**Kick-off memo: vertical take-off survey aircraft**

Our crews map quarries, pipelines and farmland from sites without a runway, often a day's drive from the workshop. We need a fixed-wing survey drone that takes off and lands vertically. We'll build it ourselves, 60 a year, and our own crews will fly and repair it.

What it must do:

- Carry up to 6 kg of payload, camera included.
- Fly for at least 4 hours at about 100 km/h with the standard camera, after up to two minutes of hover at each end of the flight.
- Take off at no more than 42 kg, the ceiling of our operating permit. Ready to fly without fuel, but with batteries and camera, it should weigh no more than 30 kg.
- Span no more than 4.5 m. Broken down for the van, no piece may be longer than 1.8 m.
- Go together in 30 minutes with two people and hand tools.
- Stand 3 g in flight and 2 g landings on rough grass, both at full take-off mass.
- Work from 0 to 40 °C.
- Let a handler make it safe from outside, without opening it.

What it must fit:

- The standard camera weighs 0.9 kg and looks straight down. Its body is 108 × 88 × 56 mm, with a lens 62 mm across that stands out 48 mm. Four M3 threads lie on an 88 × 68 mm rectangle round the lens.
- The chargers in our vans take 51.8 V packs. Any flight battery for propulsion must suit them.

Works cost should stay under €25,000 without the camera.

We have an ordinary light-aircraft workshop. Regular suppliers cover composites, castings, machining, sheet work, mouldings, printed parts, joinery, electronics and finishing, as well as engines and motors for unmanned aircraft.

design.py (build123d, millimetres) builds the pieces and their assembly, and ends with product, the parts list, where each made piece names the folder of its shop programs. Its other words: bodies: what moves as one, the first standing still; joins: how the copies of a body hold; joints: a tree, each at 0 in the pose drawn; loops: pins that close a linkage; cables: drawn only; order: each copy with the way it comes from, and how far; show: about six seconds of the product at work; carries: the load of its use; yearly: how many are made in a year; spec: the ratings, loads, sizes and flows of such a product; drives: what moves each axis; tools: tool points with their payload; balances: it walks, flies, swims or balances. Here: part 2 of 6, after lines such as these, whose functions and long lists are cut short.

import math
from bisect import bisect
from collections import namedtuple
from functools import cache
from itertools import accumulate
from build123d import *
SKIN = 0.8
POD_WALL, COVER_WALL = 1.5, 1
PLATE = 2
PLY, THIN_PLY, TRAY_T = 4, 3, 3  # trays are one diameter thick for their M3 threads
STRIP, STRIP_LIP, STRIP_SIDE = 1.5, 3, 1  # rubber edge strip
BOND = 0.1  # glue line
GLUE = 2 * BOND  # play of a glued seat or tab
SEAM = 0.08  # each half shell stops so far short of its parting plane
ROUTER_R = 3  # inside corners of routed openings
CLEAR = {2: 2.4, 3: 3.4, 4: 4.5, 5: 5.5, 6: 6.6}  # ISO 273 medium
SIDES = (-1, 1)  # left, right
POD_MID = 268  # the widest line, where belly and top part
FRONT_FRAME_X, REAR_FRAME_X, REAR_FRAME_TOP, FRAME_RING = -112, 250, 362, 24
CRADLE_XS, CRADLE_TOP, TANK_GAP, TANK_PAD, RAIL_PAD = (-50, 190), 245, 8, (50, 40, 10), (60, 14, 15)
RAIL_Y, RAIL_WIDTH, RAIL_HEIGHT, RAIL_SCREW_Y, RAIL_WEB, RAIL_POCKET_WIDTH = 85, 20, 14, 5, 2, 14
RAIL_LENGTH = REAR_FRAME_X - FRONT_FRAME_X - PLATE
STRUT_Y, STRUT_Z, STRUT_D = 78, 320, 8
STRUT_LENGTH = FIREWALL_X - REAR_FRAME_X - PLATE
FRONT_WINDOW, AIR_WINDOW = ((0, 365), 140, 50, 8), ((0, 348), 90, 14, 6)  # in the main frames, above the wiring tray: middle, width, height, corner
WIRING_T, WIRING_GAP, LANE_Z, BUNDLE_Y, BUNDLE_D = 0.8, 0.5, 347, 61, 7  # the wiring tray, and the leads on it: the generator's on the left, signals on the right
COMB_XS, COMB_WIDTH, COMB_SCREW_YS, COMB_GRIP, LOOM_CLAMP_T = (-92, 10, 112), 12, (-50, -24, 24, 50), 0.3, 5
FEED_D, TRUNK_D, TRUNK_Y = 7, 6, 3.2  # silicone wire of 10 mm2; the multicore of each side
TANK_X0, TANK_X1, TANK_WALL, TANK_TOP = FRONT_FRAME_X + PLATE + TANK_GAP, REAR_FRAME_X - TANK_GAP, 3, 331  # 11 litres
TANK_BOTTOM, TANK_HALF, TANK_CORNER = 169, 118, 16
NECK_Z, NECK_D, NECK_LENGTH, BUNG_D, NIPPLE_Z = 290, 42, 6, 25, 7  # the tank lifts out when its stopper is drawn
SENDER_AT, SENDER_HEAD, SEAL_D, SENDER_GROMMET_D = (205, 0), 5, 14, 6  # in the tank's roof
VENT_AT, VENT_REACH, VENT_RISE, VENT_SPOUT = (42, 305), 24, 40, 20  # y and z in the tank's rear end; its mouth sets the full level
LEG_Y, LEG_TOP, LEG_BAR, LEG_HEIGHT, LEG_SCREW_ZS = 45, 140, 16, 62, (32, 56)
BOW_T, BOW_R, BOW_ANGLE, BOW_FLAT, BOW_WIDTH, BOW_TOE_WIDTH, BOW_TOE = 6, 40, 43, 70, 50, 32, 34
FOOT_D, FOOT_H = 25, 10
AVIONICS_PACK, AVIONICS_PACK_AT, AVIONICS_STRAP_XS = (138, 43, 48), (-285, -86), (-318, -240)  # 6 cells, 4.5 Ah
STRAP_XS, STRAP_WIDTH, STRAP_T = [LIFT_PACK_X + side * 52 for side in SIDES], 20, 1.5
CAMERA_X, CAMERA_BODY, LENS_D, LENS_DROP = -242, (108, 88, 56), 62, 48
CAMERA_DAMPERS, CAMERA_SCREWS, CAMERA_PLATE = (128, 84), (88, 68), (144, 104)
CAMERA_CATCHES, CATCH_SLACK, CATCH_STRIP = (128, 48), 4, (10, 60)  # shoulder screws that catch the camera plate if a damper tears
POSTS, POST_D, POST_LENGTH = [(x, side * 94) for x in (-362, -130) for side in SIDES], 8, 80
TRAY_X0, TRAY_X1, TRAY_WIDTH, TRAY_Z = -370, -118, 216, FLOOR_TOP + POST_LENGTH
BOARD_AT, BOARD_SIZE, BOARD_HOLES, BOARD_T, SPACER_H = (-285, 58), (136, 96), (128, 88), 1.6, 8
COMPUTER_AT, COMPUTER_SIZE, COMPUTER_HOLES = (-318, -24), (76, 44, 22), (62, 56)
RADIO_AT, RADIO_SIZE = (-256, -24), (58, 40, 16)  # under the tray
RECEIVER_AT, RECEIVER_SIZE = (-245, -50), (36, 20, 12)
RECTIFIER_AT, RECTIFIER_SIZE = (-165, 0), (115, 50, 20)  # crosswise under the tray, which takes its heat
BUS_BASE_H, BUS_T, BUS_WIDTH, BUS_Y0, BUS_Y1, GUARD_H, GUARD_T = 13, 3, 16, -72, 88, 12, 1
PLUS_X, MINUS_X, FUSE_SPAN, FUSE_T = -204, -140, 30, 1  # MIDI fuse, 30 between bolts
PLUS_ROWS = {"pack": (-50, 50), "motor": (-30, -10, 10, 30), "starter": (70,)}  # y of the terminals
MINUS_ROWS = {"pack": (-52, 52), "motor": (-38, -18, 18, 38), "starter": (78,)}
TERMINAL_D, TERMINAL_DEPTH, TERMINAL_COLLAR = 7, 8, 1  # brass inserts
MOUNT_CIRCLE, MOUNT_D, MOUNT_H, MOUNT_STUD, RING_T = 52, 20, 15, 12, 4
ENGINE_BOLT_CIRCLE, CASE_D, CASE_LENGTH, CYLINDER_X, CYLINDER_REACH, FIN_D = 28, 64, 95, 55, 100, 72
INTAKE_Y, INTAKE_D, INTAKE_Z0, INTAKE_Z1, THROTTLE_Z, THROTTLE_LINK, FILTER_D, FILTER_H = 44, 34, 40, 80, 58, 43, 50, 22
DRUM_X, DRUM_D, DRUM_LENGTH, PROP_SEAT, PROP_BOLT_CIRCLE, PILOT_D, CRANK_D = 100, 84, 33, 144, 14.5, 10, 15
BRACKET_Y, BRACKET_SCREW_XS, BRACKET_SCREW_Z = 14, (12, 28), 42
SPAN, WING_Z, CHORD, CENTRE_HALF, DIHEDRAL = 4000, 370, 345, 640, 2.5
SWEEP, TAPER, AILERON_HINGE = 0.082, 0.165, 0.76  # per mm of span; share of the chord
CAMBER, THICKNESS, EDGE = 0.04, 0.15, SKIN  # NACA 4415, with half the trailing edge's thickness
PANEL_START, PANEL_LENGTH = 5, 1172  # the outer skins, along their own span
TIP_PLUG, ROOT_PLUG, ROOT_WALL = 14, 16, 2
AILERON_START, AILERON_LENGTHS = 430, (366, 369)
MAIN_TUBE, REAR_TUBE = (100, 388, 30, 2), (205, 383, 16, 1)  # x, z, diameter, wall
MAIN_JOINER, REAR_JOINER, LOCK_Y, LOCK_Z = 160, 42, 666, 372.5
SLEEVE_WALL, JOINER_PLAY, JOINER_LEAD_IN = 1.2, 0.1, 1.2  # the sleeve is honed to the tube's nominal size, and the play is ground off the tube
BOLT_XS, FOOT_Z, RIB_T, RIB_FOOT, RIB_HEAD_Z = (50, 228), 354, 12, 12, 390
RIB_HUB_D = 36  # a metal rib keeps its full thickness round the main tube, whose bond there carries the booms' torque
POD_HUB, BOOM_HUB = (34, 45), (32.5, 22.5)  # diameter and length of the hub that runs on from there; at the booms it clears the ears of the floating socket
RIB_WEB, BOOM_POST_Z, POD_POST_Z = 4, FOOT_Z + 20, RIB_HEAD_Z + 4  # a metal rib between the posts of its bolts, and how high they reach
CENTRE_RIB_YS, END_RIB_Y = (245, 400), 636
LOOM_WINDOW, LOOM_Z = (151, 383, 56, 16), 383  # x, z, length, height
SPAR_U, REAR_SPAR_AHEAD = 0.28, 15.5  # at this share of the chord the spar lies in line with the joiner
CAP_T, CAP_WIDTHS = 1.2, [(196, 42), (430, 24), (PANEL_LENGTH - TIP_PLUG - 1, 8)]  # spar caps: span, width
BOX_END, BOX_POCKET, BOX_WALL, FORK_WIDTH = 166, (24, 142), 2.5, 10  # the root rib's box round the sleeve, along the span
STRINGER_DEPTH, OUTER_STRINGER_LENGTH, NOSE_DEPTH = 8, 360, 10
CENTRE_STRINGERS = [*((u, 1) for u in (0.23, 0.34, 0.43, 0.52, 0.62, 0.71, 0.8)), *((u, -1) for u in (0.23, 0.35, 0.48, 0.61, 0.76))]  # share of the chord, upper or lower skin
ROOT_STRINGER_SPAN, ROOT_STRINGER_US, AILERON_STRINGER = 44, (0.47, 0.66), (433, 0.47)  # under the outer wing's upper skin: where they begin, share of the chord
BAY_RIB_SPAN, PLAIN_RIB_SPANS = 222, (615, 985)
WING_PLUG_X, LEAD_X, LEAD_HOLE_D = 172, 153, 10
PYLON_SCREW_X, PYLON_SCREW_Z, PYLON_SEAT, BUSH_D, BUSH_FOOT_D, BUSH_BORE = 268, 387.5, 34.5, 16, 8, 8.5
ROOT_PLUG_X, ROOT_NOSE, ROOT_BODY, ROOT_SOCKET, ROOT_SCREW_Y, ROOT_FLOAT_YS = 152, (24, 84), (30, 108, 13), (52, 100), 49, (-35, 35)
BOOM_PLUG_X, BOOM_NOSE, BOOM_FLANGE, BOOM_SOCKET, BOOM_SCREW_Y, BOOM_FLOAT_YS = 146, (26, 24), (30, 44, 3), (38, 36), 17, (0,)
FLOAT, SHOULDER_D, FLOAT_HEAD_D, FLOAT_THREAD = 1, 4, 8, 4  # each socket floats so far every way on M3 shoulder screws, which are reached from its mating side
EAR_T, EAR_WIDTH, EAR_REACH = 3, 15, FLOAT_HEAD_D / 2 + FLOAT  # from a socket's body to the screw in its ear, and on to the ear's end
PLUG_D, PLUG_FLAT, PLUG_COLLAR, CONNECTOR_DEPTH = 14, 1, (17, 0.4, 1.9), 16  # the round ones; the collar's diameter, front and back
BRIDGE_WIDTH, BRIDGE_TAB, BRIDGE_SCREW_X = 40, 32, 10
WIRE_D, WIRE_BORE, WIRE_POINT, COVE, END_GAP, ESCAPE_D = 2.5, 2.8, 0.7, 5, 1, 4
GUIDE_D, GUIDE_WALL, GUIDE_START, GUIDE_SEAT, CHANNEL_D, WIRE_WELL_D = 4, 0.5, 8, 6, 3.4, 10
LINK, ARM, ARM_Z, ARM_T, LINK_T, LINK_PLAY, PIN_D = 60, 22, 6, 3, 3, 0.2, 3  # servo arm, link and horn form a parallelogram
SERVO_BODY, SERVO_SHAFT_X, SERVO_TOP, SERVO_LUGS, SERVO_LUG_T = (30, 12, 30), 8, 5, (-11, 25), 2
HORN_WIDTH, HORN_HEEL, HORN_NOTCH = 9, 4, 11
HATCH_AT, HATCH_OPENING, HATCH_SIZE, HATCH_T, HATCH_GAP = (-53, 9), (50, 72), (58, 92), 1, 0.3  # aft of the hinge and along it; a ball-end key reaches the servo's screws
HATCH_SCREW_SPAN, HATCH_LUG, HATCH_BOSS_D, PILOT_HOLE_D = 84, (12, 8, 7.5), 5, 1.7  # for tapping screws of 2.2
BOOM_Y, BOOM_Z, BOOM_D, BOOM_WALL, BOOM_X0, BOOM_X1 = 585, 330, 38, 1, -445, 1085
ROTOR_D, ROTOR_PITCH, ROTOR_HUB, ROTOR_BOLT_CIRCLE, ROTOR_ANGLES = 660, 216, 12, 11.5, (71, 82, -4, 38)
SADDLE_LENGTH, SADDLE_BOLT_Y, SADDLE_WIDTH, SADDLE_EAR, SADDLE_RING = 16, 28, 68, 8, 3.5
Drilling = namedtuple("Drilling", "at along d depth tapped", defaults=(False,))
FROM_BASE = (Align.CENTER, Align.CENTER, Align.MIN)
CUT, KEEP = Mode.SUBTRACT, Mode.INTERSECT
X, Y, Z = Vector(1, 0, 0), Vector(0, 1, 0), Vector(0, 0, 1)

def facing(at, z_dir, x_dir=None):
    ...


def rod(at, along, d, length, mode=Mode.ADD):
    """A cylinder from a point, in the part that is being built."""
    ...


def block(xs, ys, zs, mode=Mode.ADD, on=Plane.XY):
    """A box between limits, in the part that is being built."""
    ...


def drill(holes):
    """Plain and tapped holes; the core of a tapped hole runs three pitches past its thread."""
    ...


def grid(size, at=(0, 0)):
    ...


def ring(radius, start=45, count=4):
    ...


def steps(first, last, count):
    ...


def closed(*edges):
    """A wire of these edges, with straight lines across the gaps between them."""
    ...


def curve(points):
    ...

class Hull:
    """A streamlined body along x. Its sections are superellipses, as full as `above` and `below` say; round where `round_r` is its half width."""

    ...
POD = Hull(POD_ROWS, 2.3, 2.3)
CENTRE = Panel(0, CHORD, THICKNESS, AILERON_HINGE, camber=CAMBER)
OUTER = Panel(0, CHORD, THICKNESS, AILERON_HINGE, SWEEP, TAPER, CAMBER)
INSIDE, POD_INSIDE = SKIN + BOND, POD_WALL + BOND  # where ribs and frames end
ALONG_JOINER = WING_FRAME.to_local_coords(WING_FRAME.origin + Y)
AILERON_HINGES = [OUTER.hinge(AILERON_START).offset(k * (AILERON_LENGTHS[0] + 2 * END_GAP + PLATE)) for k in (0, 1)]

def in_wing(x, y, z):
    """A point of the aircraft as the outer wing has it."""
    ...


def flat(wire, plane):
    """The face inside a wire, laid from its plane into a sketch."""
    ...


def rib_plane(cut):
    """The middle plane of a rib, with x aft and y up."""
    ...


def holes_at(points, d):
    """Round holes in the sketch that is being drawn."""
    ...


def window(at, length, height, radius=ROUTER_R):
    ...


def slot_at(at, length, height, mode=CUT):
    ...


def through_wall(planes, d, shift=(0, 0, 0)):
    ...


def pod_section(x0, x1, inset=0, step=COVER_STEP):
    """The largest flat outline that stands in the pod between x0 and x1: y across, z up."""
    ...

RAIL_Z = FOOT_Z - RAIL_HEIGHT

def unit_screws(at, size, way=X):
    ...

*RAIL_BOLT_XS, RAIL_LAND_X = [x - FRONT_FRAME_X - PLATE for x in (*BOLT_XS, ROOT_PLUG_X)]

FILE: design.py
RAIL_POCKETS = [(20, RAIL_BOLT_XS[0] - 10), (RAIL_BOLT_XS[0] + 10, RAIL_LAND_X - BRIDGE_WIDTH / 2), (RAIL_LAND_X + BRIDGE_WIDTH / 2, RAIL_BOLT_XS[1] - 10)]
RAIL_END_HOLES = [Drilling((x, k * RAIL_SCREW_Y, RAIL_HEIGHT / 2), X * way, 4, 10, True) for x, way in ((0, 1), (RAIL_LENGTH, -1)) for k in SIDES]
RAIL_BOLT_HOLES = [Drilling((x, 0, RAIL_HEIGHT), -Z, 5, RAIL_HEIGHT, True) for x in RAIL_BOLT_XS]
RAIL_LAND_HOLES = [Drilling((RAIL_LAND_X + k * BRIDGE_SCREW_X, 0, RAIL_HEIGHT), -Z, 3, 7, True) for k in SIDES]


def make_wing_rail():
    """Ties the main frames together and takes two wing bolts.."""
    with BuildPart() as rail:
        block((0, RAIL_LENGTH), (-RAIL_WIDTH / 2, RAIL_WIDTH / 2), (0, RAIL_HEIGHT))
        with BuildSketch(Plane.XY.offset(RAIL_WEB)):
            for x0, x1 in RAIL_POCKETS:
                with Locations(((x0 + x1) / 2, 0)):
                    SlotOverall(x1 - x0, RAIL_POCKET_WIDTH)
        extrude(amount=RAIL_HEIGHT, mode=CUT)
        drill(RAIL_END_HOLES + RAIL_BOLT_HOLES + RAIL_LAND_HOLES)
    return rail.part


WIRING_Z = RAIL_Z - BOND - WIRING_T
COMB_HALF = RAIL_Y - RAIL_WIDTH / 2 - BOND
COMB_GROOVES = [*((y, FEED_D) for y in PLUS_ROWS["motor"] + MINUS_ROWS["motor"]), *((side * y, d) for y, d in ((TRUNK_Y, TRUNK_D), (BUNDLE_Y, BUNDLE_D)) for side in SIDES)]


def make_wiring_tray():
    """Bonded under the wing rails, it shuts the pod from frame to frame and from wall to wall: petrol lies below it, leads and switches above.."""
    x0, x1 = FRONT_FRAME_X + PLATE + BOND, REAR_FRAME_X - BOND
    with BuildPart() as tray:
        with BuildSketch():
            add(Face(closed(*(curve([Vector(x, side * POD.half_width(x, RAIL_Z, COVER_WALL + WIRING_GAP)) for x in steps(x0, x1, 10)[::-side]]) for side in SIDES))))
            slot_at((x0, 0), 2 * STRIP_SIDE, FRONT_WINDOW[1] + 2 * STRIP_LIP)
            holes_at([SENDER_AT], SENDER_GROMMET_D)
            holes_at([(x, side * RAIL_Y) for x in BOLT_XS for side in SIDES], CLEAR[5] + 1.5)  # room for the tips of the wing bolts, which plug the rails above
        extrude(amount=WIRING_T)
    return tray.part


def loom_half(depth, screw_hole):
    """One half of a clamp across the wiring tray, from the leads' middle plane to `depth`; each groove is a little smaller than its lead."""
    with BuildPart() as half:
        block((-COMB_WIDTH / 2, COMB_WIDTH / 2), (-COMB_HALF, COMB_HALF), (0, depth))
        with BuildSketch(Plane.YZ):
            for y, d in COMB_GROOVES:
                with Locations((y, 0)):
                    Circle((d - COMB_GRIP) / 2)
            Rectangle(2 * min(map(abs, PLUS_ROWS["motor"])), 2.6)  # leaves no knife edges between the close grooves
        extrude(amount=COMB_WIDTH, both=True, mode=CUT)
        for y in COMB_SCREW_YS:
            rod((0, y, 0), Z * depth, screw_hole, abs(depth), CUT)
    return half.part


def make_loom_comb():
    return loom_half(RAIL_Z - LANE_Z, PILOT_HOLE_D)


def make_loom_clamp():
    return loom_half(LOOM_CLAMP_T, CLEAR[2] + 0.2)


PLUG_BRIDGE_SCREWS = grid((2 * BRIDGE_SCREW_X, 2 * RAIL_Y)) + [(0, side * ROOT_SCREW_Y) for side in SIDES]


def keyed(size, grow=0):
    """The outline of a connector's nose; its two rounder corners key it."""
    with BuildSketch() as outline:
        Rectangle(size[0] + 2 * grow, size[1] + 2 * grow)
        for corners, radius in zip(outline.vertices().group_by(Axis.X), (3, 7)):
            fillet(corners, radius + grow)
    return outline.sketch


def make_plug_bridge():
    """Screwed across the wing rails."""
    with BuildPart() as bridge:
        with BuildSketch():
            RectangleRounded(BRIDGE_WIDTH, 2 * RAIL_Y + RAIL_WIDTH, 4)
            add(keyed(ROOT_NOSE, GLUE), mode=CUT)
            holes_at(PLUG_BRIDGE_SCREWS, CLEAR[3])
        extrude(amount=PLATE)
    return bridge.part


def post_holes(length):
    return [Drilling((0, 0, 0), Z, 4, 10, True), Drilling((0, 0, length), -Z, 4, 10, True)]


def post(d, length):
    with BuildPart() as part:
        Cylinder(d / 2, length, align=FROM_BASE)
        chamfer(part.edges().filter_by(GeomType.CIRCLE), 0.5)
        drill(post_holes(length))
    return part.part


def make_firewall_strut():
    return post(STRUT_D, STRUT_LENGTH)


def make_tray_post():
    return post(POST_D, POST_LENGTH)


LEG_HOLES = [Drilling((0, 0, 0), Z, 6, 16, True)] + [Drilling((-LEG_BAR / 2, 0, z), X, 4, LEG_BAR, True) for z in LEG_SCREW_ZS]


def make_leg_block():
    """Screwed to a main frame, it reaches through the belly to the landing bow.."""
    with BuildPart() as leg:
        Box(LEG_BAR, LEG_BAR, LEG_HEIGHT, align=FROM_BASE)
        drill(LEG_HOLES)
    return leg.part


BOW_BEND = math.radians(BOW_ANGLE)
BOW_SLOPE = (LEG_TOP - BOW_T - FOOT_H - (2 * BOW_R + BOW_T) * (1 - math.cos(BOW_BEND))) / math.sin(BOW_BEND)  # length of the straight leg
BOW_TOE_Y = BOW_FLAT + (2 * BOW_R + BOW_T) * math.sin(BOW_BEND) + BOW_SLOPE * math.cos(BOW_BEND)
FOOT_Y = BOW_TOE_Y + BOW_TOE - BOW_TOE_WIDTH / 2
BOW_FOOT_HOLES = [Drilling((0, side * FOOT_Y, FOOT_H + BOW_T), -Z, 5, BOW_T, True) for side in SIDES]


def make_landing_bow():
    """A flat spring, bent twice on each side and tapered along its legs."""
    mean, knee = BOW_R + BOW_T / 2, BOW_FLAT + (BOW_R + BOW_T / 2) * math.sin(BOW_BEND)
    ankle = knee + BOW_SLOPE * math.cos(BOW_BEND)
    with BuildPart() as bow:
        with BuildSketch(Plane.YZ):
            with BuildLine() as middle:
                top = Line((0, LEG_TOP - BOW_T / 2), (BOW_FLAT, LEG_TOP - BOW_T / 2))
                down = JernArc(top @ 1, top % 1, mean, -BOW_ANGLE)
                leg = PolarLine(down @ 1, BOW_SLOPE, -BOW_ANGLE)
                up = JernArc(leg @ 1, leg % 1, mean, BOW_ANGLE)
                PolarLine(up @ 1, BOW_TOE, 0)
            trace(middle.line, BOW_T)
            mirror(about=Plane.YZ)
        extrude(amount=BOW_WIDTH / 2, both=True)
        with BuildSketch() as plan:
            Polygon(*[(i * w / 2, j * y) for i, j, way in ((1, 1, 1), (-1, 1, -1), (-1, -1, 1), (1, -1, -1))
                      for w, y in ((BOW_WIDTH, knee), (BOW_TOE_WIDTH, ankle), (BOW_TOE_WIDTH, BOW_TOE_Y + BOW_TOE))[::way]], align=None)
            fillet([v for v in plan.vertices() if abs(v.Y) > BOW_TOE_Y], 10)
            holes_at([(0, side * LEG_Y) for side in SIDES], CLEAR[6])
        extrude(amount=LEG_TOP, mode=KEEP)
        drill(BOW_FOOT_HOLES)
    return bow.part


TANK = Hull([(x, TANK_HALF, TANK_BOTTOM, TANK_TOP, POD_MID) for x in (TANK_X0, TANK_X1)], 5, 3)
VENT, SENDER = facing((TANK_X1, *VENT_AT), X, Z), TANK.tangent(*SENDER_AT, 1)
TANK_HOLES = [Drilling((TANK_X1 + NECK_LENGTH, 0, NECK_Z), -X, BUNG_D, TANK_WALL + 6), *through_wall((VENT, SENDER), SEAL_D)]


def tank_body(wall=0):
    """The tank's outside, or with `wall` the room in it."""
    corner = [(TANK_CORNER - (TANK_CORNER - wall) * math.cos(a), TANK_CORNER - (TANK_CORNER - wall) * math.sin(a)) for a in steps(0, math.pi / 2, 5)]
    with BuildPart() as body:
        add(Solid.make_loft([TANK.section(TANK_X0 + x, inset) for x, inset in corner] + [TANK.section(TANK_X1 - x, inset) for x, inset in corner[::-1]], ruled=True))
        rod((TANK_X1 - TANK_CORNER, 0, NECK_Z), X, NECK_D - 2 * wall, TANK_CORNER + NECK_LENGTH - wall)
        fillet(body.edges().filter_by(GeomType.CIRCLE).sort_by(Axis.X)[-1], 5 - wall)
    return body.part


def make_fuel_tank():
    with BuildPart() as tank:
        add(tank_body())
        add(tank_body(TANK_WALL), mode=CUT)
        drill(TANK_HOLES)
    return tank.part


def tank_section(grow):
    return flat(TANK.section(TANK_X0, -grow), Plane.YZ.offset(TANK_X0))


def cradle(x):
    """Bonded in the belly, it carries the tank on a rubber strip."""
    with BuildPart() as former:
        with BuildSketch():
            add(pod_section(x, x + PLY))
            add(tank_section(STRIP), mode=CUT)
            slot_at((0, CRADLE_TOP + 100), 300, 200)
        extrude(amount=PLY)
    return former.part


def make_front_cradle():
    return cradle(CRADLE_XS[0])


def make_rear_cradle():
    return cradle(CRADLE_XS[1])


def foam_pad(length, width, thickness):
    """Drawn as cut; the tank squeezes it by a fifth to a third."""
    with BuildPart() as pad:
        with BuildSketch():
            RectangleRounded(length, width, 6)
        extrude(amount=thickness)
    return pad.part


def make_tank_pad():
    return foam_pad(*TANK_PAD)


def make_rail_pad():
    return foam_pad(*RAIL_PAD)


# ================================================================ bay
FUSED_X, FUSE_YS = PLUS_X + FUSE_SPAN, PLUS_ROWS["motor"] + PLUS_ROWS["starter"]
PLUS_YS, MINUS_YS = ([y for row in rows.values() for y in row] for rows in (PLUS_ROWS, MINUS_ROWS))
BUS_X0, BUS_X1 = PLUS_X - BUS_WIDTH / 2 - 2, MINUS_X + BUS_WIDTH / 2 + 3
BUS_SCREWS = [(PLUS_X + 18, BUS_Y0 + 6), (MINUS_X - 14, BUS_Y0 + 6), (MINUS_X - 14, 70)]  # beyond the ends of the rectifier, which lies under the tray
GUARD_POSTS = [(PLUS_X + FUSE_SPAN / 2, y) for y in (-20, 60)]
BUS_WINDOWS = [((MINUS_X - 17, 4), 13, 112, 6), *(((PLUS_X + 16.5, y), 13, length, 6) for y, length in ((20, 68), (-43, 34)))]
TERMINAL_HOLES = [Drilling((x, y, BUS_BASE_H - drop), -Z, TERMINAL_D, TERMINAL_DEPTH) for x, ys, drop in ((PLUS_X, PLUS_YS, BUS_T), (MINUS_X, MINUS_YS, BUS_T), (FUSED_X, FUSE_YS, 0)) for y in ys]
BASE_SCREW_HOLES = [Drilling((x, y, BUS_BASE_H), -Z, CLEAR[3], BUS_BASE_H) for x, y in BUS_SCREWS + unit_screws(RECTIFIER_AT, RECTIFIER_SIZE, Y)]  # two of them clear the tips of the rectifier's screws
GUARD_HOLES = [Drilling((x, y, BUS_BASE_H), -Z, 3, 6, True) for x, y in GUARD_POSTS]
LUG_REACH, LUG_T, LUG_TOP = 10, 1, 13


def board_posts(at=(0, 0)):
    return grid(BOARD_HOLES, at) + [(at[0], at[1] + side * BOARD_HOLES[1] / 2) for side in SIDES]


def make_avionics_tray():
    with BuildPart() as tray:
        with BuildSketch():
            with Locations(((TRAY_X0 + TRAY_X1) / 2, 0)):
                RectangleRounded(TRAY_X1 - TRAY_X0, TRAY_WIDTH, 8)
            holes_at(POSTS, CLEAR[4])
            holes_at(grid(COMPUTER_HOLES, COMPUTER_AT), CLEAR[3])
            holes_at(board_posts(BOARD_AT) + unit_screws(RADIO_AT, RADIO_SIZE) + unit_screws(RECEIVER_AT, RECEIVER_SIZE) + unit_screws(RECTIFIER_AT, RECTIFIER_SIZE, Y) + BUS_SCREWS, 3)
            window(BOARD_AT, 112, 74, 12)
            window(COMPUTER_AT, 42, 56, 10)
            window((RADIO_AT[0], RADIO_AT[1] + 8), 46, 40, 10)
            window(AVIONICS_PACK_AT, 50, 28, 10)
            window((-342, AVIONICS_PACK_AT[1]), 22, 28, 8)
            for side in SIDES:
                window((RECTIFIER_AT[0] - 12, side * 88), 72, 24, 10)
            window((RECTIFIER_AT[0] - 38, 4), 24, 128, 10)
            window((RECTIFIER_AT[0] + 33, 0), 14, 140, 6)
            for x in AVIONICS_STRAP_XS:
                window((x, AVIONICS_PACK_AT[1] + AVIONICS_PACK[1] / 2 + 1.5), STRAP_WIDTH + 2, 4, 1)
        extrude(amount=TRAY_T)
    return tray.part


def make_camera_plate():
    with BuildPart() as plate:
        with BuildSketch():
            RectangleRounded(*CAMERA_PLATE, 10)
            Circle(LENS_D / 2 + 1, mode=CUT)
            holes_at(grid(CAMERA_DAMPERS) + grid(CAMERA_SCREWS), CLEAR[3])
            holes_at(grid(CAMERA_CATCHES), SHOULDER_D + 2 * FLOAT)
        extrude(amount=PLATE)
    return plate.part


def make_bus_base():
    """The insulating block of the lift bus, with a channel for each copper bar. Every terminal is clamped on the collar of a brass insert, so no plastic lies in a contact.."""
    with BuildPart() as base:
        with BuildSketch():
            with Locations(((BUS_X0 + BUS_X1) / 2, (BUS_Y0 + BUS_Y1) / 2)):
                RectangleRounded(BUS_X1 - BUS_X0, BUS_Y1 - BUS_Y0, 1)
            for opening in BUS_WINDOWS:
                window(*opening)
        extrude(amount=BUS_BASE_H)
        for x in (PLUS_X, MINUS_X):
            block((x - BUS_WIDTH / 2 - 0.2, x + BUS_WIDTH / 2 + 0.2), (BUS_Y0, BUS_Y1), (BUS_BASE_H - BUS_T, BUS_BASE_H), CUT)
        drill(TERMINAL_HOLES + BASE_SCREW_HOLES + GUARD_HOLES)
    return base.part


def bus_bar(ys):
    with BuildPart() as bar:
        with BuildSketch():
            with Locations((0, (min(ys) + max(ys)) / 2)):
                RectangleRounded(BUS_WIDTH, max(ys) - min(ys) + BUS_WIDTH, 3)
            holes_at([(0, y) for y in ys], CLEAR[5])
        extrude(amount=BUS_T)
    return bar.part


def make_plus_bar():
    return bus_bar(PLUS_YS)


def make_minus_bar():
    return bus_bar(MINUS_YS)


def make_bus_guard():
    """Covers the plus bar and the fuses, and slides forward off the two inlet leads.."""
    x1 = FUSED_X + LUG_REACH / 2
    with BuildPart() as guard:
        with BuildSketch():
            with Locations(((BUS_X0 + x1) / 2, (BUS_Y0 + BUS_Y1) / 2)):
                RectangleRounded(x1 - BUS_X0, BUS_Y1 - BUS_Y0, 3)
            for y in PLUS_ROWS["pack"]:
                window((PLUS_X + LUG_REACH + 20, y), 50, 10, 4.5)
            holes_at(GUARD_POSTS, CLEAR[3])
        extrude(amount=GUARD_T)
    return guard.part


def make_power_board():
    """Fuses for the inlet and for each lead that leaves it, a regulator for the ignition and two for the computer, the stop relay, a decoder for the remote stop and the looms' sockets.."""
    with BuildPart() as board:
        with BuildSketch():
            Rectangle(*BOARD_SIZE)
            holes_at(board_posts(), 3.2)
        extrude(amount=BOARD_T)
    return board.part


# ================================================================ engine mount
def make_damping_ring():
    """Floats between the two stages of rubber mounts."""
    with BuildPart() as frame:
        with BuildSketch():
            Circle(MOUNT_CIRCLE + MOUNT_D / 2)
            Circle(MOUNT_CIRCLE - MOUNT_D / 2, mode=CUT)
            holes_at(ring(MOUNT_CIRCLE, 0, 8), CLEAR[5])
        extrude(amount=RING_T)
    return frame.part


def make_engine_plate():
    with BuildPart() as plate:
        with BuildSketch() as cross:
            Circle(ENGINE_BOLT_CIRCLE + 9)
            for angle in (45, -45):
                SlotCenterToCenter(2 * MOUNT_CIRCLE, MOUNT_D, rotation=angle)
            fillet([v for v in cross.vertices() if math.hypot(v.X, v.Y) < MOUNT_CIRCLE - 5 and min(abs(v.X), abs(v.Y)) > 1], 6)
            Circle(16, mode=CUT)
            holes_at(ring(MOUNT_CIRCLE) + ring(ENGINE_BOLT_CIRCLE, 0), CLEAR[5])
        extrude(amount=RING_T)
    return plate.part


def servo_window(x, y=0, drop=0):
    """The window and the two M2 threads of a servo whose shaft is at x; `drop` opens it downward, so that the servo comes out through its hatch."""
    slot_at((x - SERVO_SHAFT_X + SERVO_BODY[0] / 2, y - drop / 2), SERVO_BODY[0] + 0.6, SERVO_BODY[1] + 0.6 + drop)
    holes_at([(x + lug, y) for lug in SERVO_LUGS], 2)


def make_throttle_bracket():
    shaft = CYLINDER_X - THROTTLE_LINK
    with BuildPart() as bracket:
        with BuildSketch():
            with Locations((shaft + sum(SERVO_LUGS) / 2, (THROTTLE_Z + BRACKET_SCREW_Z) / 2 + 2)):
                RectangleRounded(44, THROTTLE_Z - BRACKET_SCREW_Z + 14, 3)
            servo_window(shaft, THROTTLE_Z)
            holes_at([(x, BRACKET_SCREW_Z) for x in BRACKET_SCREW_XS], CLEAR[3])
        extrude(amount=PLATE)
    return bracket.part


def washer_holes(circle, screw, thickness):
    return [Drilling((x, y, thickness), -Z, CLEAR[screw], thickness) for x, y in ring(circle, 0)]


def prop_washer(d, thickness, circle, screw):
    with BuildPart() as washer:
        Cylinder(d / 2, thickness, align=FROM_BASE)
        chamfer(washer.edges().sort_by(Axis.Z)[-1], 1)
        Hole(PILOT_D / 2 + 0.1)
        drill(washer_holes(circle, screw, thickness))
    return washer.part


PUSHER_WASHER, ROTOR_WASHER = (42, 5, PROP_BOLT_CIRCLE, 5), (32, 3, ROTOR_BOLT_CIRCLE, 3)  # diameter, thickness, bolt circle, thread


def make_pusher_washer():
    return prop_washer(*PUSHER_WASHER)


def make_rotor_washer():
    return prop_washer(*ROTOR_WASHER)


# ================================================================ centre wing
def skin(panel, s0, s1, side, x1=None):
    """A formed skin from the leading edge to the trailing edge, or to x1."""
    with BuildPart() as part:
        add(panel.half(s0, s1, side))
        add(panel.half(s0 - 5, s1 + 5, side, SKIN, 8), mode=CUT)
        block((panel.lead(s0) - 10, x1 or panel.lead(s0) + panel.chord(s0) + 10), (s0 - 10, s1 + 10), (side * SEAM, side * 60), KEEP)
    return part.part


BOOM_RIB_YS = [side * BOOM_Y + k * SADDLE_BOLT_Y for side in SIDES for k in SIDES]


def centre_openings(side):
    with BuildSketch() as openings:
        if side > 0:
            with Locations(*[(x, k * RAIL_Y) for x in BOLT_XS for k in SIDES], *[(PYLON_SCREW_X, k * BOOM_Y) for k in SIDES]):
                Circle(5)  # wing bolts and pylon screws
        else:
            with Locations(*[(x, y) for x in BOLT_XS for y in (-RAIL_Y, RAIL_Y, *BOOM_RIB_YS)]):
                RectangleRounded(RIB_FOOT + 9, RIB_T + 3, ROUTER_R + 0.5)
            for at, size in (((ROOT_PLUG_X, 0), ROOT_SOCKET), *(((BOOM_PLUG_X, k * BOOM_Y), BOOM_SOCKET) for k in SIDES)):
                with Locations(at):
                    RectangleRounded(size[0] + 4 * EAR_REACH + 6, size[1] + 8, 4)  # the socket comes out through it
            with Locations(*[(PYLON_SCREW_X, k * BOOM_Y) for k in SIDES]):
                Circle(BUSH_FOOT_D / 2 + GLUE)
    return openings.sketch


def centre_skin(side):
    with BuildPart() as part:
        add(skin(CENTRE, -CENTRE_HALF, CENTRE_HALF, side))
        extrude(centre_openings(side), 60, dir=Z * side, mode=CUT)
    return part.part


def make_centre_upper_skin():
    return centre_skin(1)


def make_centre_lower_skin():
    return centre_skin(-1)


def tube(d, wall, length, holes=()):
    """A length of tube along y, about its middle."""
    with BuildPart() as part:
        with BuildSketch(Plane.XZ):
            Circle(d / 2)
            Circle(d / 2 - wall, mode=CUT)
        extrude(amount=length / 2, both=True)
        drill(holes)
    return part.part


MAIN_TUBE_STOCK = (*MAIN_TUBE[2:], 2 * (CENTRE_HALF + MAIN_JOINER))  # diameter, wall, length

REAR_TUBE_STOCK = (*REAR_TUBE[2:], 2 * (CENTRE_HALF + REAR_JOINER))
SLEEVE_STOCK = (MAIN_TUBE[2] + 2, SLEEVE_WALL, MAIN_JOINER)
LOCK_HOLES = [Drilling((0, side * LOCK_Y, REAR_TUBE[2] / 2), -Z, CLEAR[4], REAR_TUBE[2]) for side in SIDES]


def make_main_tube():
    d, _, length = MAIN_TUBE_STOCK
    with BuildPart() as part:
        add(tube(*MAIN_TUBE_STOCK))
        with BuildSketch(*(Plane.XZ.offset(side * (length - MAIN_JOINER) / 2) for side in SIDES)):
            Circle(d)
            Circle((d - JOINER_PLAY) / 2, mode=CUT)
        extrude(amount=MAIN_JOINER / 2, both=True, mode=CUT)
        ends = part.edges().filter_by(GeomType.CIRCLE).group_by(Axis.Y)
        chamfer([ends[k].sort_by(SortBy.RADIUS)[-1] for k in (0, -1)], JOINER_LEAD_IN)
    return part.part


def make_rear_tube():
    return tube(*REAR_TUBE_STOCK, LOCK_HOLES)


def make_joiner_sleeve():
    d, _, length = SLEEVE_STOCK
    return tube(d, (d - MAIN_TUBE[2]) / 2, length)


def stringer_plane(panel, s, u, side):
    """A stringer's middle plane, at the end where it starts: x along the span, y out of the skin."""
    at = lambda more, aft: panel.point(s + more, u + aft, side, INSIDE)
    along = at(100, 0) - at(0, 0)
    return facing(at(0, 0), along.cross((at(0, 0.005) - at(0, -0.005)).cross(along) * side), along)


def stringer_notches(stringers, rib):
    """In the sketch of a rib that is being drawn."""
    for stringer in stringers:
        at = stringer.origin + stringer.x_dir * ((rib.origin - stringer.origin).dot(rib.z_dir) / stringer.x_dir.dot(rib.z_dir))
        corners = [rib.to_local_coords(at + stringer.y_dir * y + stringer.z_dir * (k * (PLY / 2 + GLUE))) for y, k in ((3, -1), (3, 1), (-STRINGER_DEPTH - BOND, 1), (-STRINGER_DEPTH - BOND, -1))]
        Polygon(*[(p.X, p.Y) for p in corners], align=None, mode=CUT)


def stringer(length):
    """Bonded under a skin, which it keeps from buckling between the ribs."""
    with BuildPart() as part:
        block((0, length), (-STRINGER_DEPTH, 0), (-PLY / 2, PLY / 2))
    return part.part


CENTRE_STRINGER_Y = RAIL_Y + RIB_T / 2 + 0.5
CENTRE_STRINGER_LENGTH = BOOM_Y - SADDLE_BOLT_Y - RIB_T / 2 - 0.5 - CENTRE_STRINGER_Y
CENTRE_STRINGER_PLANES = [stringer_plane(CENTRE, s, *where) for where in CENTRE_STRINGERS for s in (-CENTRE_STRINGER_Y - CENTRE_STRINGER_LENGTH, CENTRE_STRINGER_Y)]
OUTER_STRINGER_PLANES = [stringer_plane(OUTER, s, u, 1) for s, u in (*((ROOT_STRINGER_SPAN, u) for u in ROOT_STRINGER_US), AILERON_STRINGER)]


def make_centre_stringer():
    return stringer(CENTRE_STRINGER_LENGTH)


def make_outer_stringer():
    return stringer(OUTER_STRINGER_LENGTH)


def nose_plane(panel):
    """x up, y along the leading edge, z forward."""
    return facing((0, 0, 0), Z.cross(Vector(panel.lead(1) - panel.lead(0), 1, 0)), Z)


def nose_body(panel, span, wall, depth):
    """The front of a wing, `wall` inside its surface, lying nose up."""
    with BuildPart() as body:
        add(nose_plane(panel).to_local_coords(Solid.make_loft([panel.section(s, wall, 0.2) for s in (span[0] - 5, span[1] + 5)], ruled=True)))
        block((-40, 40), span, (-depth, 1), KEEP)
    return body.part


def nose_strip(panel, span):
    """Laps the seam of the two skins at the leading edge, from inside."""
    with BuildPart() as strip:
        add(nose_body(panel, span, INSIDE, NOSE_DEPTH))
        add(nose_body(panel, (span[0] - 1, span[1] + 1), INSIDE + SKIN, NOSE_DEPTH + 1), mode=CUT)
    return strip.part


CENTRE_NOSE_SPAN, OUTER_NOSE_SPAN = (PLY - END_RIB_Y, END_RIB_Y - PLY), (ROOT_PLUG + 2, PANEL_LENGTH - TIP_PLUG)


def make_centre_nose_strip():
    return nose_strip(CENTRE, CENTRE_NOSE_SPAN)


@cache
def make_right_nose_strip():
    return nose_strip(OUTER, OUTER_NOSE_SPAN)


def make_left_nose_strip():
    return mirrored(make_right_nose_strip(), Plane.XZ)


def centre_rib(end=0.88):
    """A rib's outline on the two cross tubes; y is the height above the chord line."""
    with BuildSketch() as rib:
        add(flat(CENTRE.section(0, SKIN + GLUE, end), Plane.XZ))
        for x, z, d, _ in (MAIN_TUBE, REAR_TUBE):
            holes_at([(x, z - WING_Z)], d + GLUE)
    return rib.sketch


def loom_window():
    x, z, length, height = LOOM_WINDOW
    window((x, z - WING_Z), length, height, 5)


def make_centre_rib():
    with BuildPart() as rib:
        with BuildSketch():
            add(centre_rib())
            loom_window()
            window((48, 8), 46, 24, 11)
            slot_at((0, 0), 2 * (NOSE_DEPTH + 0.5), 60)
            stringer_notches(CENTRE_STRINGER_PLANES[::2], Plane.XZ)
        extrude(amount=THIN_PLY / 2, both=True)
    return rib.part


SOCKET_SCREWS = [(side * (PLUG_D / 2 + EAR_REACH), 0) for side in SIDES]
SOCKET_FLANGE, SOCKET_HOLE_D = PLUG_D + 4 * EAR_REACH, PLUG_D + 2 * FLOAT


def make_end_rib():
    with BuildPart() as rib:
        with BuildSketch():
            add(centre_rib())
            with Locations((WING_PLUG_X, LOOM_Z - WING_Z)):
                SlotOverall(SOCKET_FLANGE + 3 * FLOAT, EAR_WIDTH + 3 * FLOAT, mode=CUT)
        extrude(amount=PLY / 2, both=True)
    return rib.part


def make_socket_plate():
    """Bonded behind an end rib, where the cross tubes place it."""
    x0, x1 = MAIN_TUBE[0] + 6, REAR_TUBE[0] + 12
    with BuildPart() as plate:
        with BuildSketch():
            with Locations(((x0 + x1) / 2, LOOM_Z - WING_Z)):
                RectangleRounded(x1 - x0, 24, 4)
            for x, z, d, _ in (MAIN_TUBE, REAR_TUBE):
                holes_at([(x, z - WING_Z)], d + GLUE)
            holes_at([(WING_PLUG_X, LOOM_Z - WING_Z)], SOCKET_HOLE_D)
            holes_at([(WING_PLUG_X + x, LOOM_Z - WING_Z) for x, _ in SOCKET_SCREWS], 3)
            window((137, LOOM_Z - WING_Z), 32, 14, 6)
        extrude(amount=TRAY_T / 2, both=True)
    return plate.part


METAL_RIB_XS, METAL_RIB_WINDOW = (BOLT_XS[0] - RIB_FOOT / 2, BOLT_XS[1] + RIB_FOOT / 2), (156, 383, 70, 28)
BOOM_RIB_HOLES = [Drilling((x, FOOT_Z - WING_Z, 0), Y, 5, 13, True) for x in BOLT_XS]
POD_RIB_HOLES = [Drilling((x, FOOT_Z - WING_Z, 0), Y, CLEAR[5], RIB_HEAD_Z - FOOT_Z) for x in BOLT_XS]


def metal_rib(bolted_from_above):
    """A hard point: bonded on both cross tubes, with two feet that stand through the lower skin."""
    foot, head = FOOT_Z - WING_Z, RIB_HEAD_Z - WING_Z
    with BuildSketch() as outline:
        add(flat(CENTRE.section(0, INSIDE, 0.88), Plane.XZ))
        with Locations((BOLT_XS[0], foot + 3)):
            Trapezoid(RIB_FOOT + 12, 6, 45, rotation=180)
        slot_at((BOLT_XS[1], foot + 8), RIB_FOOT, 16, Mode.ADD)
        slot_at((sum(METAL_RIB_XS) / 2, 0), METAL_RIB_XS[1] - METAL_RIB_XS[0], 120, KEEP)
        fillet([v for v in outline.vertices() if foot + 1 < v.Y < 0 and any(abs(v.X - x) < RIB_FOOT for x in BOLT_XS)], ROUTER_R + 0.5)
        if bolted_from_above:
            for x, way in zip(BOLT_XS, SIDES):
                window((x + way * 10, head + 20), 40, 40, ROUTER_R + 0.5)
    with BuildSketch() as rib:
        add(outline.sketch)
        for x, z, d, _ in (MAIN_TUBE, REAR_TUBE):
            holes_at([(x, z - WING_Z)], d + GLUE)
        x, z, length, height = METAL_RIB_WINDOW
        window((x, z - WING_Z), length, height + GLUE, 8)
        window((71, 8), 16, 28, 7)
    return rib.sketch


def rib_relief(post_z):
    """What is taken off both faces of a metal rib: all but the two posts of its bolts and the hub on the main tube."""
    with BuildSketch() as relief:
        with Locations((sum(BOLT_XS) / 2, 11)):
            Rectangle(METAL_RIB_XS[1] - METAL_RIB_XS[0] + 20, 74)
        for x, way in zip(BOLT_XS, SIDES):
            slot_at((x + way * 10, post_z - WING_Z - 30), RIB_FOOT + 20, 60)
        fillet([v for v in relief.vertices() if not BOLT_XS[0] < v.X < BOLT_XS[1] or v.Y < FOOT_Z - WING_Z], 6.5)
        holes_at([(MAIN_TUBE[0], MAIN_TUBE[1] - WING_Z)], RIB_HUB_D)
    return relief.sketch


def hard_point(outline, post_z, hub, holes):
    x, z, d, _ = MAIN_TUBE
    with BuildPart() as rib:
        extrude(outline, RIB_T / 2, both=True)
        for side in SIDES:
            extrude(Pos(0, 0, side * RIB_WEB / 2) * rib_relief(post_z), RIB_T, dir=Z * side, mode=CUT)
        rod((x, z - WING_Z, -hub[1] / 2), Z, *hub)
        rod((x, z - WING_Z, -hub[1] / 2), Z, d + GLUE, hub[1], CUT)
        drill(holes)
    return rib.part


def make_pod_rib():
    return hard_point(metal_rib(True), POD_POST_Z, POD_HUB, POD_RIB_HOLES)


def make_boom_rib():
    return hard_point(metal_rib(False), BOOM_POST_Z, BOOM_HUB, BOOM_RIB_HOLES)


ROOT_FLOATS, BOOM_FLOATS = ([(side * (size[0] / 2 + EAR_REACH), y) for y in ys for side in SIDES] for size, ys in ((ROOT_SOCKET, ROOT_FLOAT_YS), (BOOM_SOCKET, BOOM_FLOAT_YS)))


def socket_bridge(gap, screws, windows=()):
    """Its tabs are bonded in the windows of two metal ribs, which its shoulders space; a socket floats under it, on screws from below."""
    with BuildPart() as bridge:
        with BuildSketch():
            RectangleRounded(BRIDGE_WIDTH, gap - GLUE, 1)
            RectangleRounded(BRIDGE_TAB, gap + 2 * RIB_WEB + 2, 1)
            for x, y in screws[1::2]:
                with Locations((0, y)):
                    RectangleRounded(2 * (x + EAR_REACH), EAR_WIDTH, 4)
            holes_at(screws, 3)
            for y, length in windows:
                window((0, y), BRIDGE_TAB - 10, length, 6)
        extrude(amount=TRAY_T)
    return bridge.part


def make_socket_bridge():
    return socket_bridge(2 * SADDLE_BOLT_Y - RIB_WEB, BOOM_FLOATS, [(0, 36)])


def make_root_bridge():
    return socket_bridge(2 * RAIL_Y - RIB_WEB, ROOT_FLOATS, [(-60, 32), (0, 54), (60, 32)])


def make_wing_bush():
    """Bonded between the skins over a boom, for the screw that draws the pylon's tail up to the wing."""
    foot = (PYLON_SCREW_X, 0, BOOM_Z + PYLON_SEAT - WING_Z)
    with BuildPart() as bush:
        rod(foot, Z, BUSH_D, 40)
        extrude(Face(CENTRE.section(0, INSIDE, 0.88)), BUSH_D, both=True, mode=KEEP)
        rod(foot, Z, BUSH_FOOT_D, 10)
        rod(foot, Z, CLEAR[4], 40, CUT)
        rod((PYLON_SCREW_X, 0, PYLON_SCREW_Z - WING_Z), Z, BUSH_BORE, 20, CUT)
    return bush.part


# ================================================================ outer wings
def mirrored(part, about):
    with BuildPart() as image:
        add(part.mirror(about))
    return image.part


def plan_point(hinge, aft, along):
    point = hinge.origin + hinge.x_dir * aft + hinge.z_dir * along
    return point.X, point.Y


def plan_angle(hinge):
    return math.degrees(math.atan2(hinge.x_dir.Y, hinge.x_dir.X))


def hatch_opening(at, angle=0):
    """A servo's opening and the holes of its two lugs, in the sketch that is being drawn."""
    with Locations(Location(at, angle)):
        RectangleRounded(*HATCH_OPENING, 4)
        with GridLocations(0, HATCH_SCREW_SPAN, 1, 2):
            Circle(HATCH_BOSS_D / 2 + 0.25)


def outer_openings(side):
    """What is routed out of the right wing's skin: the ailerons' bay, and below it the servo hatches, horn notches and lock screw."""
    hinge = AILERON_HINGES[0]
    with BuildSketch() as openings:
        with Locations(plan_point(hinge, 50 - COVE, 400)):
            RectangleRounded(100, 800, 2, rotation=plan_angle(hinge))
        if side < 0:
            for hinge in AILERON_HINGES:
                hatch_opening(plan_point(hinge, *HATCH_AT), plan_angle(hinge))
                with Locations(plan_point(hinge, 0, ARM_Z + ARM_T / 2)):
                    RectangleRounded(2 * HORN_NOTCH, ARM_T + 3, 2, rotation=plan_angle(hinge))
            lock = in_wing(REAR_TUBE[0], LOCK_Y, WING_Z)
            with Locations((lock.X, lock.Y)):
                Circle(4.5)
    return openings.sketch


@cache
def outer_skin(side):
    with BuildPart() as part:
        add(skin(OUTER, PANEL_START, PANEL_LENGTH, side))
        extrude(outer_openings(side), 60, dir=Z * side, mode=CUT)
    return part.part


def make_right_upper_skin():
    return outer_skin(1)


def make_right_lower_skin():
    return outer_skin(-1)


def make_left_upper_skin():
    return mirrored(outer_skin(1), Plane.XZ)


def make_left_lower_skin():
    return mirrored(outer_skin(-1), Plane.XZ)


BAY_RIB = rib_plane(OUTER.hinge(BAY_RIB_SPAN))
HINGE_RIBS = [rib_plane(hinge.offset(-PLATE / 2)) for hinge in AILERON_HINGES]
PLAIN_RIBS = [rib_plane(OUTER.hinge(s)) for s in PLAIN_RIB_SPANS]
(FORK_END, CAP_WIDTH), SPAR_END = CAP_WIDTHS[0], CAP_WIDTHS[-1][0]
SPAR_WAY = Vector(SWEEP - TAPER * SPAR_U, 1, 0)
MAIN_SPAR = facing((SPAR_U * CHORD, 0, 0), SPAR_WAY.cross(Z), SPAR_WAY)  # x along the span, y up
REAR_SPAR = facing(AILERON_HINGES[0].origin - AILERON_HINGES[0].x_dir * REAR_SPAR_AHEAD, AILERON_HINGES[0].x_dir, AILERON_HINGES[0].z_dir)


def spar_x(s):
    return MAIN_SPAR.origin.X + SPAR_WAY.X * s


def cap_plane(side):
    """The outer face of the upper (1) or lower (-1) spar cap, whose edges lie a glue line under the skin: x along the span, z outward."""
    inside = lambda s, aft, wall=INSIDE: OUTER.point(s, SPAR_U + aft / OUTER.chord(s), side, wall)
    front, back = (inside(FORK_END, k * CAP_WIDTH / 2) for k in SIDES)
    middle = (front + back) / 2
    along = inside(SPAR_END, 0, INSIDE + BOND) - middle
    return facing(middle - along * (FORK_END / along.Y), (back - front).cross(along) * side, along)


CAPS = {side: cap_plane(side) for side in SIDES}


def under_cap(side, s, aft=0):
    """The point a glue line inside a spar cap, over the spar at s or `aft` of it."""
    face, x = CAPS[side].offset(-CAP_T - BOND), spar_x(s) + aft
    return Vector(x, s, (face.origin - Vector(x, s, 0)).dot(face.z_dir) / face.z_dir.Z)


def cap_width(s):
    (s0, w0), (s1, w1) = CAP_WIDTHS[:2] if s < CAP_WIDTHS[1][0] else CAP_WIDTHS[1:]
    return w0 + (w1 - w0) * (s - s0) / (s1 - s0)


def make_spar_cap():
    """Runs unbroken from the joiner box to the tip and carries the wing's bending."""
    edge = [(ROOT_PLUG + 1.5, CAP_WIDTH), *CAP_WIDTHS]
    with BuildPart() as cap:
        with BuildSketch():
            Polygon(*[(s, -w / 2) for s, w in edge], *[(s, w / 2) for s, w in edge[::-1]], align=None)
        extrude(amount=-CAP_T)
    return cap.part


def crossing(rib, spar):
    """Where a rib crosses a spar, at half the wing's depth."""
    at = spar.origin
    for _ in range(2):  # a leaning rib is met at that height
        at = at + spar.x_dir * ((rib.origin - at).dot(rib.z_dir) / spar.x_dir.dot(rib.z_dir))
        at = Vector(at.X, at.Y, sum(OUTER.level(at.X, at.Y, side) for side in SIDES) / 2)
    return at


def outer_rib(plane, end, spars):
    """The outline of a rib: slotted from below for the webs that it crosses, notched for the spar caps and cut back for the nose strip."""
    s = crossing(plane, MAIN_SPAR).Y
    nose, web = (plane.to_local_coords(p) for p in (OUTER.meet(plane, 0, 1), crossing(plane, MAIN_SPAR)))
    middle = plane.to_local_coords((OUTER.meet(plane, 0.16, 1) + OUTER.meet(plane, 0.16, -1)) / 2)
    with BuildSketch() as rib:
        add(flat(OUTER.section(plane, INSIDE, end), plane))
        for spar in spars:
            notch = plane.to_local_coords(crossing(plane, spar))
            slot_at((notch.X, notch.Y + 0.2 - 30), (PLY + 0.5 if spar is MAIN_SPAR else THIN_PLY + 0.3), 60)
        for side in SIDES:
            a, b = (plane.to_local_coords(under_cap(side, s, k * (cap_width(s) / 2 + 0.6))) for k in SIDES)
            Polygon(*[(p.X, p.Y + side * rise) for p, rise in ((a, 0), (b, 0), (b, 10), (a, 10))], align=None, mode=CUT)
        slot_at((nose.X, nose.Y), 2 * (NOSE_DEPTH + 1), 60)
        x0, x1 = nose.X + NOSE_DEPTH + 8, web.X - 9
        with Locations(((x0 + x1) / 2, middle.Y)):
            SlotOverall(x1 - x0, OUTER.chord(s) * THICKNESS * 0.35, mode=CUT)
    return rib.sketch


def lead_hole(plane):
    """The point where the servo leads pass a rib."""
    at = crossing(plane, facing((LEAD_X, 0, 0), X, Y))
    return at - plane.z_dir * (at - plane.origin).dot(plane.z_dir)


def wire_hole(plane):
    at = plane.to_local_coords(lead_hole(plane))
    holes_at([(at.X, at.Y)], LEAD_HOLE_D)


def on_hinge_line(plane):
    """Where the ailerons' hinge line meets a plane."""
    hinge = AILERON_HINGES[0]
    return hinge.origin + hinge.z_dir * ((plane.origin - hinge.origin).dot(plane.z_dir) / hinge.z_dir.dot(plane.z_dir))


ROOT_FACE = facing(in_wing(0, CENTRE_HALF + 0.3, WING_Z), ALONG_JOINER, X)
WIRE_MOUTH = facing(on_hinge_line(ROOT_FACE), AILERON_HINGES[0].z_dir, AILERON_HINGES[0].x_dir)
WIRE_TO_RIB = (AILERON_HINGES[0].origin - WIRE_MOUTH.origin).length
GUIDE_STOCK = (GUIDE_D, GUIDE_WALL, round(WIRE_TO_RIB - GUIDE_START - PLATE - 2))


def make_wire_guide():
    """Leads the hinge wire from the root rib to the first aileron.."""
    return tube(*GUIDE_STOCK)


def make_bay_rib():
    """Halves the bay between the root and the first aileron.."""
    guide = BAY_RIB.to_local_coords(on_hinge_line(BAY_RIB))
    with BuildPart() as rib:
        with BuildSketch():
            add(outer_rib(BAY_RIB, 0.88, [MAIN_SPAR]))
            holes_at([(guide.X, guide.Y)], GUIDE_D + 0.6)
            wire_hole(BAY_RIB)
            stringer_notches(OUTER_STRINGER_PLANES[:2], BAY_RIB)
        extrude(amount=THIN_PLY / 2, both=True)
    return rib.part


def hinge_rib(k, end):
    """Carries an aileron servo and the hinge wire."""
    with BuildPart() as rib:
        with BuildSketch():
            add(outer_rib(HINGE_RIBS[k], end, [MAIN_SPAR, REAR_SPAR]))
            servo_window(-LINK, drop=30)
            holes_at([(0, 0)], WIRE_D + 0.1)
            if k == 0:
                wire_hole(HINGE_RIBS[k])
        extrude(amount=PLATE / 2, both=True)
    return rib.part


def make_inner_hinge_rib():
    return hinge_rib(0, 0.92)


def make_outer_hinge_rib():
    return hinge_rib(1, AILERON_HINGE + 0.025)


def plain_rib(k):
    plane = PLAIN_RIBS[k]
    with BuildPart() as rib:
        with BuildSketch():
            add(outer_rib(plane, AILERON_HINGE, [MAIN_SPAR]))
            slot_at((-REAR_SPAR_AHEAD - THIN_PLY / 2 - 0.1 + 20, 0), 40, 60)
            if k == 0:
                wire_hole(plane)
                stringer_notches(OUTER_STRINGER_PLANES[2:], plane)
        extrude(amount=THIN_PLY / 2, both=True)
    return rib.part


def make_inner_plain_rib():
    return plain_rib(0)


def make_outer_plain_rib():
    return plain_rib(1)


def spar(plane, web, s0, ribs, lightening=()):
    """A shear web that fills the depth between the caps or the skins, notched from above for its ribs."""
    def depth_at(s):
        x = (plane.origin + plane.x_dir * ((s - plane.origin.Y) / plane.x_dir.Y)).X
        level = lambda side, aft: under_cap(side, s, aft).Z if plane is MAIN_SPAR else OUTER.level(x + aft, s, side, INSIDE)
        return [plane.to_local_coords(Vector(x, s, side * min(side * level(side, k * web / 2) for k in SIDES))) for side in SIDES]
    lower, upper = ([(p.X, p.Y) for p in edge] for edge in zip(*map(depth_at, (s0, SPAR_END))))
    with BuildPart() as part:
        with BuildSketch():
            Polygon(*lower, *upper[::-1], align=None)
            for rib, thickness in ribs:
                notch = plane.to_local_coords(crossing(rib, plane))
                slot_at((notch.X, notch.Y - 0.1 + 30), thickness + 1, 60)
            for s in lightening:
                low, high = depth_at(s)
                with Locations((low.X, (low.Y + high.Y) / 2)):
                    SlotOverall(36, round((high.Y - low.Y) * 0.4), mode=CUT)
        extrude(amount=web / 2, both=True)
    return part.part


def make_main_spar():
    ribs = [*((rib, PLATE) for rib in HINGE_RIBS), *((rib, THIN_PLY) for rib in (BAY_RIB, *PLAIN_RIBS))]
    return spar(MAIN_SPAR, PLY, BOX_END + 0.5, ribs, (680, 745, 860, 925, 1045, 1110))


def make_rear_spar():
    return spar(REAR_SPAR, THIN_PLY, AILERON_START - 15, [(rib, PLATE) for rib in HINGE_RIBS])


def joiner_box():
    """Lies between the spar caps round the sleeve, and hands their load straight to it."""
    def between_caps(s0, s1, width):
        return Solid.make_loft([Wire.make_polygon([under_cap(side, s, k * width / 2) for side, k in ((-1, -1), (-1, 1), (1, 1), (1, -1))]) for s in (s0, s1)], ruled=True)
    with BuildPart() as box:
        add(between_caps(ROOT_PLUG - 1, BOX_END, CAP_WIDTH))
        add(between_caps(BOX_END - 1, FORK_END, FORK_WIDTH))
        block((BOX_END, FORK_END + 1), (-40, 60), (-PLY / 2 - BOND, PLY / 2 + BOND), CUT, MAIN_SPAR)
        for heights in ((-40, 9), (20, 60)):
            block(BOX_POCKET, heights, (BOX_WALL - CAP_WIDTH / 2, CAP_WIDTH / 2 - BOX_WALL), CUT, MAIN_SPAR)
    return box.part
